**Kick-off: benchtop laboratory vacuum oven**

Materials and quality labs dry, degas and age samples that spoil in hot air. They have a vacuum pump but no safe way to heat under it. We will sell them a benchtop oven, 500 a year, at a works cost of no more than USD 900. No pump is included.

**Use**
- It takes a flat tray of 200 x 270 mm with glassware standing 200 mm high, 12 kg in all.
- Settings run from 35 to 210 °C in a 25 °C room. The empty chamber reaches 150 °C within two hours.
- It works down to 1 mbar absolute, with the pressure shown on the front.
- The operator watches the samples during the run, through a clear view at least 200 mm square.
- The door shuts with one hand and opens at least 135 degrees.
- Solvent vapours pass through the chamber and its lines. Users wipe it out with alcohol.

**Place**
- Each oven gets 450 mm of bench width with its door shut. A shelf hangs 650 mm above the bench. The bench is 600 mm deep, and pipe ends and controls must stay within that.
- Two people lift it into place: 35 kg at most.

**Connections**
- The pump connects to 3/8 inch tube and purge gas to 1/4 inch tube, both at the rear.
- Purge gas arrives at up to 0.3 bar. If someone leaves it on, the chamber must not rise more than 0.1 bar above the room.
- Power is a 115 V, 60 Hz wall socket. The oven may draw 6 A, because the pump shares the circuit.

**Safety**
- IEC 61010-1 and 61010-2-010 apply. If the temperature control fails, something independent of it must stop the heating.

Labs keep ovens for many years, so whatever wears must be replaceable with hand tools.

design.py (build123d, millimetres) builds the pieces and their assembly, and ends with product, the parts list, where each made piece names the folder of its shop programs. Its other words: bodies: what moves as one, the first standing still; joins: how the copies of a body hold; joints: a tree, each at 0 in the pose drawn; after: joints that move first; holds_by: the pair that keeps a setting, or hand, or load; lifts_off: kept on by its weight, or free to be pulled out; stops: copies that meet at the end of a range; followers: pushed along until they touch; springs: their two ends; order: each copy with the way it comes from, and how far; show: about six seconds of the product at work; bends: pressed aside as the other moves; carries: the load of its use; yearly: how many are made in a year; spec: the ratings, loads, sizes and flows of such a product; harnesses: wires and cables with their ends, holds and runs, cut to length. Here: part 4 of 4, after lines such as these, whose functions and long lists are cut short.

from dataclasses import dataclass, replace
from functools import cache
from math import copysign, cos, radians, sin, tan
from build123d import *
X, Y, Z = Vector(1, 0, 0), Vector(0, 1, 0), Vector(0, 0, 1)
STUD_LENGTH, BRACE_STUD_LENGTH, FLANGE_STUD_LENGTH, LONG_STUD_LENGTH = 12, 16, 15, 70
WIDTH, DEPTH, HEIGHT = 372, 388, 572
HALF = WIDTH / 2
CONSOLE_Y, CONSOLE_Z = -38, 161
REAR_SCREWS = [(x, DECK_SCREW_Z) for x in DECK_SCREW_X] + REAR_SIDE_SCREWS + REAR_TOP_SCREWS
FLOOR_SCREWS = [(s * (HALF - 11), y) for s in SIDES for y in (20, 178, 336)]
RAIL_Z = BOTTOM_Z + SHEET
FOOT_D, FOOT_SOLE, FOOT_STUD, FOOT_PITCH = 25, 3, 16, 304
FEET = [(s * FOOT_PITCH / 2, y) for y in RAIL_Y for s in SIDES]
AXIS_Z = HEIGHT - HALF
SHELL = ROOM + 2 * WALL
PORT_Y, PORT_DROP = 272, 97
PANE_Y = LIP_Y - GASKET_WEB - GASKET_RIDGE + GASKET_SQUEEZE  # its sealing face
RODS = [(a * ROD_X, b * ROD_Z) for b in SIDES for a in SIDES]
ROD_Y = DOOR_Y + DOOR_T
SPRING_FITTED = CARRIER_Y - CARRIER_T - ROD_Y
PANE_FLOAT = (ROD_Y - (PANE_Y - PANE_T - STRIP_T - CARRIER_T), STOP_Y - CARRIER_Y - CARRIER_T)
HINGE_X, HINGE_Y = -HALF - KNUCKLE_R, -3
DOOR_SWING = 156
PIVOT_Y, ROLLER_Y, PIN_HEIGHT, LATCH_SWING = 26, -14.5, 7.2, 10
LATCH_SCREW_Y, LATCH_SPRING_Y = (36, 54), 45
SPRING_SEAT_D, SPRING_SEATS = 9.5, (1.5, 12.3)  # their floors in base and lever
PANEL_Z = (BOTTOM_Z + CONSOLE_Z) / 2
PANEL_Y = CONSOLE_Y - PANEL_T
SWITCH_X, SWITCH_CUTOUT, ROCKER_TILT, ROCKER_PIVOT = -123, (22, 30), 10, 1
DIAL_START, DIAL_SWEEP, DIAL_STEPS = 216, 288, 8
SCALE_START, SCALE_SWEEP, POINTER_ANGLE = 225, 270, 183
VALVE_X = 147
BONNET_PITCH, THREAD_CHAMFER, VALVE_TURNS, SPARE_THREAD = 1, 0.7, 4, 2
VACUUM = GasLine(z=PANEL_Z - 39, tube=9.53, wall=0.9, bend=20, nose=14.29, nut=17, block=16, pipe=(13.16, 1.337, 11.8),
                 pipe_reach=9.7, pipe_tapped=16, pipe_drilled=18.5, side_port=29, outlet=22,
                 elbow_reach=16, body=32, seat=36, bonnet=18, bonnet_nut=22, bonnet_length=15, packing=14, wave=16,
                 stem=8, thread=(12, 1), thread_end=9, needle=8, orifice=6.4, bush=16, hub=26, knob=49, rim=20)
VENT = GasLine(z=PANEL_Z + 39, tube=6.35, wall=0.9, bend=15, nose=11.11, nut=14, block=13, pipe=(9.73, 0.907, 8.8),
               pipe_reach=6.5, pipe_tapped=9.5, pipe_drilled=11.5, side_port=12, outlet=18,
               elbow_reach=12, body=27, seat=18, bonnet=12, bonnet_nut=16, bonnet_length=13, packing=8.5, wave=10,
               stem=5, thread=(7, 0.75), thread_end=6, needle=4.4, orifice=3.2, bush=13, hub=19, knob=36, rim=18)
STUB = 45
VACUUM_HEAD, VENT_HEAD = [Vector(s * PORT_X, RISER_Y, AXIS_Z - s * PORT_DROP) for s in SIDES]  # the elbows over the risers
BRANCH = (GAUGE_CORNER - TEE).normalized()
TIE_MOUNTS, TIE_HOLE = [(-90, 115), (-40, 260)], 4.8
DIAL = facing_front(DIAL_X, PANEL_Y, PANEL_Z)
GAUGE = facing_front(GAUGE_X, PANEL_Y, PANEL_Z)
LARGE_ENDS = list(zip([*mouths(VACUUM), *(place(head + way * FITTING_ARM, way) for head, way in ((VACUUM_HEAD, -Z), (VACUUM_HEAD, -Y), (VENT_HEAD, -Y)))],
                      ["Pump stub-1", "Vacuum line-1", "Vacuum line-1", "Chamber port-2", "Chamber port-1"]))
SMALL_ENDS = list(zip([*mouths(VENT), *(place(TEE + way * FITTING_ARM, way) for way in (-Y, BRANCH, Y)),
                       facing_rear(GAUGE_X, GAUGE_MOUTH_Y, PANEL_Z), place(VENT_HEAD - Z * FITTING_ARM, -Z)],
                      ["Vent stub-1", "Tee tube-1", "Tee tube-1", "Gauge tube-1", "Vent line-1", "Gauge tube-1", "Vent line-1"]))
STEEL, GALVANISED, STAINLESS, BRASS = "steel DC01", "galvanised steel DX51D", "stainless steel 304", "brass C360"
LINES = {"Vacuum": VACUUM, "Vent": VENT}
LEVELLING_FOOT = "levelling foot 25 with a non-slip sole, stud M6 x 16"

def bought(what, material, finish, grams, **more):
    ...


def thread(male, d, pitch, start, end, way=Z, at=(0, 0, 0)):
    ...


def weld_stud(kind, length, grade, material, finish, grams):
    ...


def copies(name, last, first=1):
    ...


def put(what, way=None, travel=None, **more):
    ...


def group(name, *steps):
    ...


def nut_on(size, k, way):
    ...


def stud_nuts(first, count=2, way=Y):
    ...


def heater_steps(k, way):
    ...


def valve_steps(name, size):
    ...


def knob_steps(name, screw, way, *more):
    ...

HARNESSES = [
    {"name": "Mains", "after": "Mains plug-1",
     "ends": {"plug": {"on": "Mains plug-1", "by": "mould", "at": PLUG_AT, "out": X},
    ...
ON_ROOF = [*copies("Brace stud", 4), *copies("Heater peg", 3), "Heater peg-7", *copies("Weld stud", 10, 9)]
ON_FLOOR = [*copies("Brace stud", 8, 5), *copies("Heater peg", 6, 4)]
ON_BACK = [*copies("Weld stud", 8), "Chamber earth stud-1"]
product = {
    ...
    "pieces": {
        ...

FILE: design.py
        "Terminal block": bought("steatite terminal block, 4 poles, 300 V 20 A", "ceramic", "#e6e0d0 plastic", 45),
        "Grommet": bought("silicone grommet for a 14 hole", "silicone", "#a8452f rubber", 1),
        "Small grommet": bought("silicone grommet for a 10 hole", "silicone", "#a8452f rubber", 0.5),
        "Tie mount": bought("push-in cable tie mount", "PA6", "white plastic", 0.6),
        "Foot": bought(LEVELLING_FOOT, "PA6", "black plastic", 9, threads=[thread(True, 6, 1, RAIL_Z, RAIL_Z + FOOT_STUD)]),
        "Foot sole": bought(LEVELLING_FOOT, "rubber NBR", "black rubber", 1.6),
        "Weld stud": weld_stud("flangeless weld stud", STUD_LENGTH, "A2", STAINLESS, "stainless steel", 1.2),
        "Flange stud": weld_stud("flangeless weld stud", FLANGE_STUD_LENGTH, "A2", STAINLESS, "stainless steel", 1.4),
        "Chamber earth stud": weld_stud("flangeless weld stud", LONG_STUD_LENGTH, "A2", STAINLESS, "stainless steel", 6),
        "Brace stud": weld_stud("weld stud ISO 13918 PT", BRACE_STUD_LENGTH, "A2", STAINLESS, "stainless steel", 1.5),
        "Panel earth stud": weld_stud("flangeless weld stud", STUD_LENGTH, "AlMg3", "aluminium", "aluminium", 0.4),
        "Cabinet earth stud": weld_stud("wide-flanged earthing weld stud", STUD_LENGTH, "coppered", "steel", "copper", 1.4),
        "Heater peg": bought("plain weld pin ISO 13918 UT 4 x 10, A2", STAINLESS, "stainless steel", 1),
        **{name: {"bought": "TAPPING 3.5x9.5"} for name in ("Rear screw", "Floor screw", "Bracket screw", "Panel screw", "Block screw")},
        **{name: {"bought": "ISO7045 M4x8"} for name in ("Stop screw", "Liner screw", "Thermostat screw", "Limiter screw")},
        **{name: {"bought": "ISO4032 M4"} for name in ("Gauge nut", "Earth nut")},
        **{name: {"bought": what} for name, what in {
            "Deck rivet": "RIVET 3.2x2.5", "Foot nut": "CLINCH M6", "Hinge nut": "CLINCH M6", "Latch nut": "CLINCH M4", "Keeper nut": "CLINCH M3",
            "Latch screw": "ISO4017 M4x8", "Keeper washer": "ISO7089 M3", "Keeper screw": "ISO7045 M3x8",
            "Lever pin": "ISO2338 3x22", "Set screw": "ISO4026 M4x6", "Earth stud": "STUD M4x12",
            "Fuse holder nut": "ISO4035 M12x1", "Guard nut": "CLINCH M4", "Guard screw": "ISO7045 M4x20"}.items()},
    },
    "bodies": {
        "cabinet": ["Cover-1"],
        "door": ["Door pan-1", "Door stile-1", "Door liner-1", "Latch keeper-1", *copies("Guide rod", 4), *copies("Pane spring", 4),
                 *copies("Stop washer", 4), *copies("Liner screw", 4), *copies("Hinge leaf", 4, 3), *copies("Hinge washer", 8, 5), *copies("Hinge bolt", 8, 5),
                 *copies("Hinge nut", 8, 5), *copies("Keeper washer", 2), *copies("Keeper screw", 2), *copies("Keeper nut", 2),
                 *copies("Stop screw", 4), *copies("Liner post", 4), "Door guard-1", *copies("Guard spacer", 4), *copies("Guard washer", 4),
                 *copies("Guard screw", 4), *copies("Guard nut", 4)],
        "pane": ["Pane-1", *copies("Edge strip", 2), *copies("Glass carrier", 2), *copies("Glass retainer", 2)],
        "latch lever": ["Latch lever-1", *copies("Lever pin", 2)],
        "latch roller": ["Latch roller-1"],
        "vacuum stem": ["Vacuum stem-1", "Vacuum knob-1", "Vacuum knob bush-1", "Set screw-2"],
        "vent stem": ["Vent stem-1", "Vent knob-1", "Vent knob bush-1", "Set screw-3"],
        "temperature knob": ["Thermostat shaft-1", "Temperature knob-1", "Temperature knob bush-1", "Knob cap-1", "Set screw-1"],
        "rocker": ["Switch rocker-1"],
        "pointer": ["Gauge pointer-1", "Pointer hub-1"],
    },

    "joins": [
        # Spot welds; the console's seams are TIG welded and ground, and the stile is stitched
        ["Cover-1", "Right side-1", "weld"], ["Front frame-1", "Console-1", "weld"], ["Door stile-1", "Door pan-1", "weld"],
        *[[piece, side, "weld"] for piece in ("Front frame-1", "Console-1", "Rear wall-1", *copies("Foot rail", 2)) for side in ("Cover-1", "Right side-1")],
        *[[f"Glass carrier-{k}", f"Glass retainer-{k}", "weld"] for k in (1, 2)],
        # TIG from inside, vacuum tight; the flange is stitched
        ["Chamber half-1", "Chamber half-2", "weld"], *[[f"Chamber port-{k}", f"Chamber half-{k}", "weld"] for k in (1, 2)],
        *[[piece, half, "weld"] for piece in ("Chamber back-1", "Chamber flange-1") for half in copies("Chamber half", 2)],
        # Stud welds
        *[[plate, stud, "weld"] for plate, studs in (
            ("Chamber half-2", ON_ROOF), ("Chamber half-1", ON_FLOOR), ("Chamber back-1", ON_BACK), ("Chamber flange-1", copies("Flange stud", 8)),
            ("Control panel-1", ["Panel earth stud-1"]), ("Cover-1", ["Cabinet earth stud-1"])) for stud in studs],
        *[[rod, "Door pan-1", "weld"] for rod in copies("Guide rod", 4) + copies("Liner post", 4)],
        # Self-clinching nuts and studs
        *[[nut, sheet, "press"] for nuts, sheet in (
            (copies("Hinge nut", 4), "Front frame-1"), (copies("Hinge nut", 8, 5) + copies("Keeper nut", 2) + copies("Guard nut", 4), "Door pan-1"),
            (copies("Latch nut", 2), "Right side-1"), (copies("Earth stud", 4), "Deck-1"),
            (copies("Foot nut", 2), "Foot rail-1"), (copies("Foot nut", 4, 3), "Foot rail-2")) for nut in nuts],
        # Pins, knobs, gasket and clips
        *[[f"Hinge pin-{k}", f"Hinge leaf-{k}", "press"] for k in (1, 2)],
        *[[pin, "Latch lever-1", "press"] for pin in copies("Lever pin", 2)],
        *[[f"{name} knob-1", f"{name} knob bush-1", "overmould"] for name in ("Temperature", "Vacuum", "Vent")],
        ["Knob cap-1", "Temperature knob-1", "glue"], ["Pointer hub-1", "Gauge pointer-1", "stake"],
        *[["Gasket-1", half, "clamp"] for half in copies("Chamber half", 2)], *[[strip, "Pane-1", "clamp"] for strip in copies("Edge strip", 2)],
        # Each nut goes on loose, and swages its ferrule once the tube is in
        *[[f"{size} ferrule-{k}", tube, "crimp"] for size, ends in (("Large", LARGE_ENDS), ("Small", SMALL_ENDS)) for k, (_, tube) in enumerate(ends, 1)],
        ["Power switch-1", "Control panel-1", "snap"], ["Pilot lamp-1", "Control panel-1", "snap"],
        ["Blanking plug-1", "Rear wall-1", "snap"], ["Cord grip-1", "Rear wall-1", "snap"],
        *[[mount, "Deck-1", "snap"] for mount in copies("Tie mount", len(TIE_MOUNTS))],
    ],
    "joints": [
        {"name": "door", "type": "hinge", "on": "cabinet", "moves": "door", "at": [HINGE_X, HINGE_Y, AXIS_Z], "axis": -Z,
         "range": [0, DOOR_SWING], "after": {"latch": LATCH_SWING}, "holds_by": "hand", "lifts_off": True},
        {"name": "pane", "type": "slide", "on": "door", "moves": "pane", "at": [0, PANE_Y, AXIS_Z], "axis": Y, "range": PANE_FLOAT},
        {"name": "latch", "type": "hinge", "on": "cabinet", "moves": "latch lever", "at": [HALF + PIN_HEIGHT, PIVOT_Y, AXIS_Z], "axis": Z,
         "range": [0, LATCH_SWING]},
        {"name": "roller", "type": "hinge", "on": "latch lever", "moves": "latch roller", "at": [HALF + PIN_HEIGHT, ROLLER_Y, AXIS_Z], "axis": Z},
        *[{"name": f"{name.lower()} valve", "type": "screw", "on": "cabinet", "moves": f"{name.lower()} stem", "at": [VALVE_X, CONSOLE_Y, line.z],
           "axis": -Y, "pitch": line.thread[1], "range": [0, 360 * VALVE_TURNS]} for name, line in LINES.items()],
        {"name": "temperature", "type": "hinge", "on": "cabinet", "moves": "temperature knob", "at": DIAL.position, "axis": Y,
         "range": [0, DIAL_SWEEP], "holds_by": ["Thermostat-1", "Thermostat shaft-1"]},
        {"name": "power", "type": "hinge", "on": "cabinet", "moves": "rocker", "at": [SWITCH_X, PANEL_Y + ROCKER_PIVOT, PANEL_Z], "axis": X,
         "range": [0, 2 * ROCKER_TILT], "holds_by": ["Power switch-1", "Switch rocker-1"]},
        {"name": "pointer", "type": "hinge", "on": "cabinet", "moves": "pointer", "at": GAUGE.position, "axis": Y,
         "range": [POINTER_ANGLE - SCALE_START, POINTER_ANGLE - SCALE_START + SCALE_SWEEP], "holds_by": "load"},
    ],
    "stops": [
        {"joint": "door", "at": DOOR_SWING, "between": ["Hinge bolt-8", "Hinge bolt-4"]},
        *[{"joint": "latch", "at": at, "between": ["Latch lever-1", "Latch base-1"]} for at in (0, LATCH_SWING)],
        {"joint": "pane", "at": PANE_FLOAT[0], "between": ["Glass carrier-1", "Door pan-1"]},
        {"joint": "pane", "at": PANE_FLOAT[1], "between": ["Glass retainer-1", "Stop washer-3"]},
        *[{"joint": f"{name.lower()} valve", "at": at, "between": [f"{name} stem-1", f"{name} {piece}-1"]}
          for name in LINES for at, piece in ((0, "valve body"), (360 * VALVE_TURNS, "packing washer"))],
    ],
    "followers": [{"joint": "pane", "between": ["Pane-1", "Gasket-1"], "toward": 1}],
    "bends": [["Gasket-1", "Pane-1"]],  # the feather edge folds flat
    "springs": [*[{"copy": f"Pane spring-{k}", "from": ["door", [x, ROD_Y, AXIS_Z + z]], "to": ["pane", [x, ROD_Y + SPRING_FITTED, AXIS_Z + z]]}
                  for k, (x, z) in enumerate(RODS, 1)],
                {"copy": "Latch spring-1", "from": ["cabinet", [HALF + SPRING_SEATS[0], LATCH_SPRING_Y, AXIS_Z]],
                 "to": ["latch lever", [HALF + SPRING_SEATS[1], LATCH_SPRING_Y, AXIS_Z]]}],
    "harnesses": HARNESSES,
    "order": [
        # Cabinet
        put("Cover-1"), put("Cabinet earth stud-1", X, 20),
        *[step for k in (1, 2) for step in (
            group(f"rail {k}", put(f"Foot rail-{k}"), put(copies("Foot nut", 2 * k, 2 * k - 1), Z, 10)), put(f"@rail {k}", X, 400))],
        group("right side", put("Right side-1"), put(copies("Latch nut", 2), -X, 10)), put("@right side", X, 40), put("Console-1", -Y, 70),
        group("front frame", put("Front frame-1"), put(copies("Hinge nut", 4), X, 10)), put("@front frame", -Y, 80), put("Rear wall-1", Y, 20),
        group("deck", put("Deck-1"), put(copies("Earth stud", 4), Z, 20)), put("@deck", Y, 400),
        put(copies("Deck rivet", 3), -X, 10), put(copies("Deck rivet", 6, 4), X, 10),
        put(copies("Grommet", 2) + copies("Small grommet", 2), -Z, 10), put(copies("Tie mount", len(TIE_MOUNTS)), -Z, 10),
        put("Terminal block-1", -Z, 170), put(copies("Block screw", 2), -Z, 20),
        # Chamber
        group("chamber",
              put("Chamber half-1"), put("Chamber half-2", -X, 20), put("Chamber flange-1", -Y, 40),
              put("Chamber port-1", X, 20), put("Chamber port-2", -X, 20), put("Chamber back-1", Y, 60),
              put(ON_ROOF, Z, 20), put(ON_FLOOR, -Z, 20), put(ON_BACK, Y, 20), put(copies("Flange stud", 8), -Y, 30),
              put("Spreader-1", Z, 140), put("Phial well-1", Z, 30), *stud_nuts(7, 2, Z), *heater_steps(1, Z),
              put("Spreader-2", -Z, 140), *heater_steps(2, -Z),
              *stud_nuts(3, 4), put(copies("Stud washer", 18, 17), Y, 20), put(copies("Pillar", 2), Y, 20),
              put("Insulation jacket-1", Y, 380), put(copies("Chamber bracket", 2), Y, 20), *stud_nuts(1),
              group("vacuum head", put("Vacuum port elbow-1"), *nut_on("Large", 3, -Z), *nut_on("Large", 4, -Y)), put("@vacuum head", Y, 20),
              group("vent head", put("Vent port elbow-1"), *nut_on("Small", 7, -Z), *nut_on("Large", 5, -Y)), put("@vent head", Y, 20),
              put(copies("Flange spacer", 8), -Y, 30)),
        put("@chamber", Y, 420), *stud_nuts(9, 8, -Y), put(copies("Bracket screw", 4), -Z, 20),
        put("Limiter-1", path=[[0, 0, -80], [0, -100, 0], [0, 0, -100]]), put(copies("Limiter screw", 2), Z, 15),
        # The two lines come up between the foot rails and through the deck, into the chamber's elbows
        put("Vent line-1", -Z, 300), put("Vacuum line-1", -Z, 500),
        # Control panel: its stubs are swaged on the bench, and it slides onto the ends of the two lines
        group("control panel",
              put("Control panel-1"), put("Panel earth stud-1", Y, 20),
              valve_steps("Vacuum", "Large"), put("@Vacuum valve", Y, 40), valve_steps("Vent", "Small"), put("@Vent valve", Y, 40),
              put([f"{name} panel nut-1" for name in LINES], -Y, 35), put([f"{name} packing nut-1" for name in LINES], -Y, 35),
              put(["Gauge-1", "Gauge dial-1", "Gauge window-1", "Gauge pointer-1", "Pointer hub-1"], -Y, 60),
              put("Gauge clamp-1", Y, 60), put(copies("Gauge nut", 2), Y, 20), put("Gauge connector-1", Y, 20), *nut_on("Small", 6, Y),
              put(["Pump stub-1", "Vent stub-1", "Tee tube-1"], Y, 20),
              group("tee", put("Gauge tee-1"), *nut_on("Small", 3, -Y), *nut_on("Small", 4, BRANCH), *nut_on("Small", 5, Y), put("Gauge tube-1", BRANCH, 20)),
              put("@tee", Y, 70),
              put(["Thermostat-1", "Thermostat shaft-1"], Y, 30), put(copies("Thermostat screw", 2), -Y, 15),
              put(["Power switch-1", "Switch rocker-1"], -Y, 40), put("Pilot lamp-1", -Y, 40),
              *knob_steps("Temperature", 1, Vector(sin(radians(DIAL_START)), 0, -cos(radians(DIAL_START))), put("Knob cap-1", -Y, 5)),
              *knob_steps("Vacuum", 2, -Z), *knob_steps("Vent", 3, -Z)),
        put("@control panel", -Y, 490), put(copies("Panel screw", 6), -Y, 15),
        put("Thermostat phial-1", Y, 300), put(["Thermostat capillary-1", "Capillary sleeve-1"], in_place="threaded"),
        put("Limiter phial-1", Y, 300), put(["Limiter capillary-1", "Limiter sleeve-1"], in_place="threaded"),
        put("Rear insulation-1", Y, 100), *[put(copies(name, 2), Y, 20) for name in ("Batt washer", "Wire clip", "Clip nut")], put("Backing nut-1", Y, 20),
        # Mains parts and covers
        put("Fuse holder-1", Y, 45), put("Fuse holder nut-1", -Y, 40), put("Fuse-1", Y, 30), put("Fuse cap-1", Y, 10),
        put("Blanking plug-1", Y, 10), put("Cord grip-1", Y, 20), put("Mains plug-1", Y, 20),
        *[step for name in ("Earth washer", "Earth nut") for step in (
            put(copies(name, 4), -Z, 15), put(f"{name}-5", path=[[0, 60, 0], [0, 0, -80]]), put(f"{name}-6", Y, 100), put(f"{name}-7", X, 15))],
        put(copies("Terminal washer", 4), Y, 20), put(copies("Terminal nut", 4), Y, 20),
        put("Rear panel-1", Y, 60), put(copies("Rear screw", len(REAR_SCREWS)), Y, 15),
        *[put([f"Foot-{k}", f"Foot sole-{k}"], -Z, 20) for k in range(1, len(FEET) + 1)],
        put("Floor-1", -Z, 30), put(copies("Floor screw", len(FLOOR_SCREWS)), -Z, 15),
        # Door and latch
        put("Gasket-1", -Y, 15),
        put(copies("Hinge leaf", 2), -X, 10), put(copies("Hinge pin", 2), Z, 40),
        put(copies("Hinge washer", 4), -X, 10), put(copies("Hinge bolt", 4), -X, 20),
        group("door",
              put("Door pan-1"), put(copies("Hinge nut", 8, 5), X, 10), put(copies("Keeper nut", 2), -X, 10), put(copies("Guard nut", 4), Y, 10),
              put(copies("Guide rod", 4) + copies("Liner post", 4), Y, 30), put("Door stile-1", Y, 10), put(copies("Pane spring", 4), Y, 30),
              group("pane", put("Pane-1"), *[step for k, way in ((1, Z), (2, -Z)) for step in (
                  put(f"Edge strip-{k}", way, 15),
                  group(f"channel {k}", put(f"Glass carrier-{k}"), put(f"Glass retainer-{k}", Y, 20)), put(f"@channel {k}", way, 15))]),
              put("@pane", Y, 30), put(copies("Stop washer", 4), Y, 10), put(copies("Stop screw", 4), Y, 15),
              put("Door liner-1", Y, 10), put(copies("Liner screw", 4), Y, 15),
              put(copies("Hinge leaf", 4, 3), -X, 10), put(copies("Hinge washer", 8, 5), -X, 10), put(copies("Hinge bolt", 8, 5), -X, 20),
              put(copies("Guard spacer", 4), -Y, 10), put("Door guard-1", -Y, 20), put(copies("Guard washer", 4), -Y, 10),
              put(copies("Guard screw", 4), -Y, 25)),
        put("@door", Z, 40, turn={"at": [HINGE_X, HINGE_Y, AXIS_Z], "axis": -Z, "angle": 90}),
        put("Latch keeper-1", X, 15), put(copies("Keeper washer", 2), X, 10), put(copies("Keeper screw", 2), X, 15),
        put("Latch base-1", X, 10), put(copies("Latch washer", 2), X, 15), put(copies("Latch screw", 2), X, 15),
        group("lever", put("Latch lever-1"), put("Latch roller-1", -X, 15), put("Lever pin-2", Z, 30)),
        put("Latch spring-1", X, 15), put("@lever", X, 20), put("Lever pin-1", Z, 30),
    ],
    "show": [
        {"move": {"vent valve": 720, "pointer": 228, "power": 20}, "seconds": 1},
        {"move": {"latch": LATCH_SWING}, "seconds": 0.5},
        {"move": {"door": 110}, "seconds": 1.2},
        {"move": {"door": 0}, "seconds": 1.2},
        {"move": {"latch": 0, "vent valve": 0}, "seconds": 0.7},
        {"move": {"vacuum valve": 1080, "pointer": -35}, "seconds": 1.2},
        {"move": {"power": 0, "temperature": 200}, "seconds": 0.7},
    ],
    "carries": [{"on": ["Chamber half-1"], "newtons": 150}],
    "spec": {
        "size": [394, None, HEIGHT], "grams": 33600,
        "volts": 115, "watts": 550, "range_c": [35, 210], "bake_c": 210, "mbar": 1,
        "hot": {**dict.fromkeys(copies("Heater", 2), 350), **dict.fromkeys(copies("Heater peg", 7) + copies("Spreader", 2), 230),
                **dict.fromkeys(("Phial well-1", "Limiter phial-1", "Thermostat phial-1"), 220), "Chamber back-1": 210},  # estimates, at the highest setting
        "vacuum": [*copies("Chamber half", 2), *copies("Chamber port", 2), "Chamber back-1", "Pane-1", "Gasket-1", "Gauge tube-1", "Tee tube-1", "Pump stub-1",
                   *[f"{name} {piece}-1" for name in LINES for piece in ("line", "valve body", "stem", "packing")]],
        "mates": [["Pump stub-1", "tube 9.53", [VALVE_X, DEPTH + STUB, VACUUM.z], Y], ["Vent stub-1", "tube 6.35", [VALVE_X, DEPTH + STUB, VENT.z], Y]],
        "loads": [{"in": "Chamber half-1", "bar": -1}, {"on": "Pane-1", "newtons": 5200, "way": Y}],
        "flows": [{"of": "air", "bar": 1, at_stub: [VALVE_X, DEPTH - 10, line.z], at_port: [copysign(SHELL / 2, port.X), PORT_Y, port.Z],
                   "open": {valve: 360 * VALVE_TURNS}, "shut": {valve: 0}}
                  for valve, line, port, at_stub, at_port in (("vacuum valve", VACUUM, VACUUM_HEAD, "out", "in"),
                                                              ("vent valve", VENT, VENT_HEAD, "in", "out"))],
    },
}
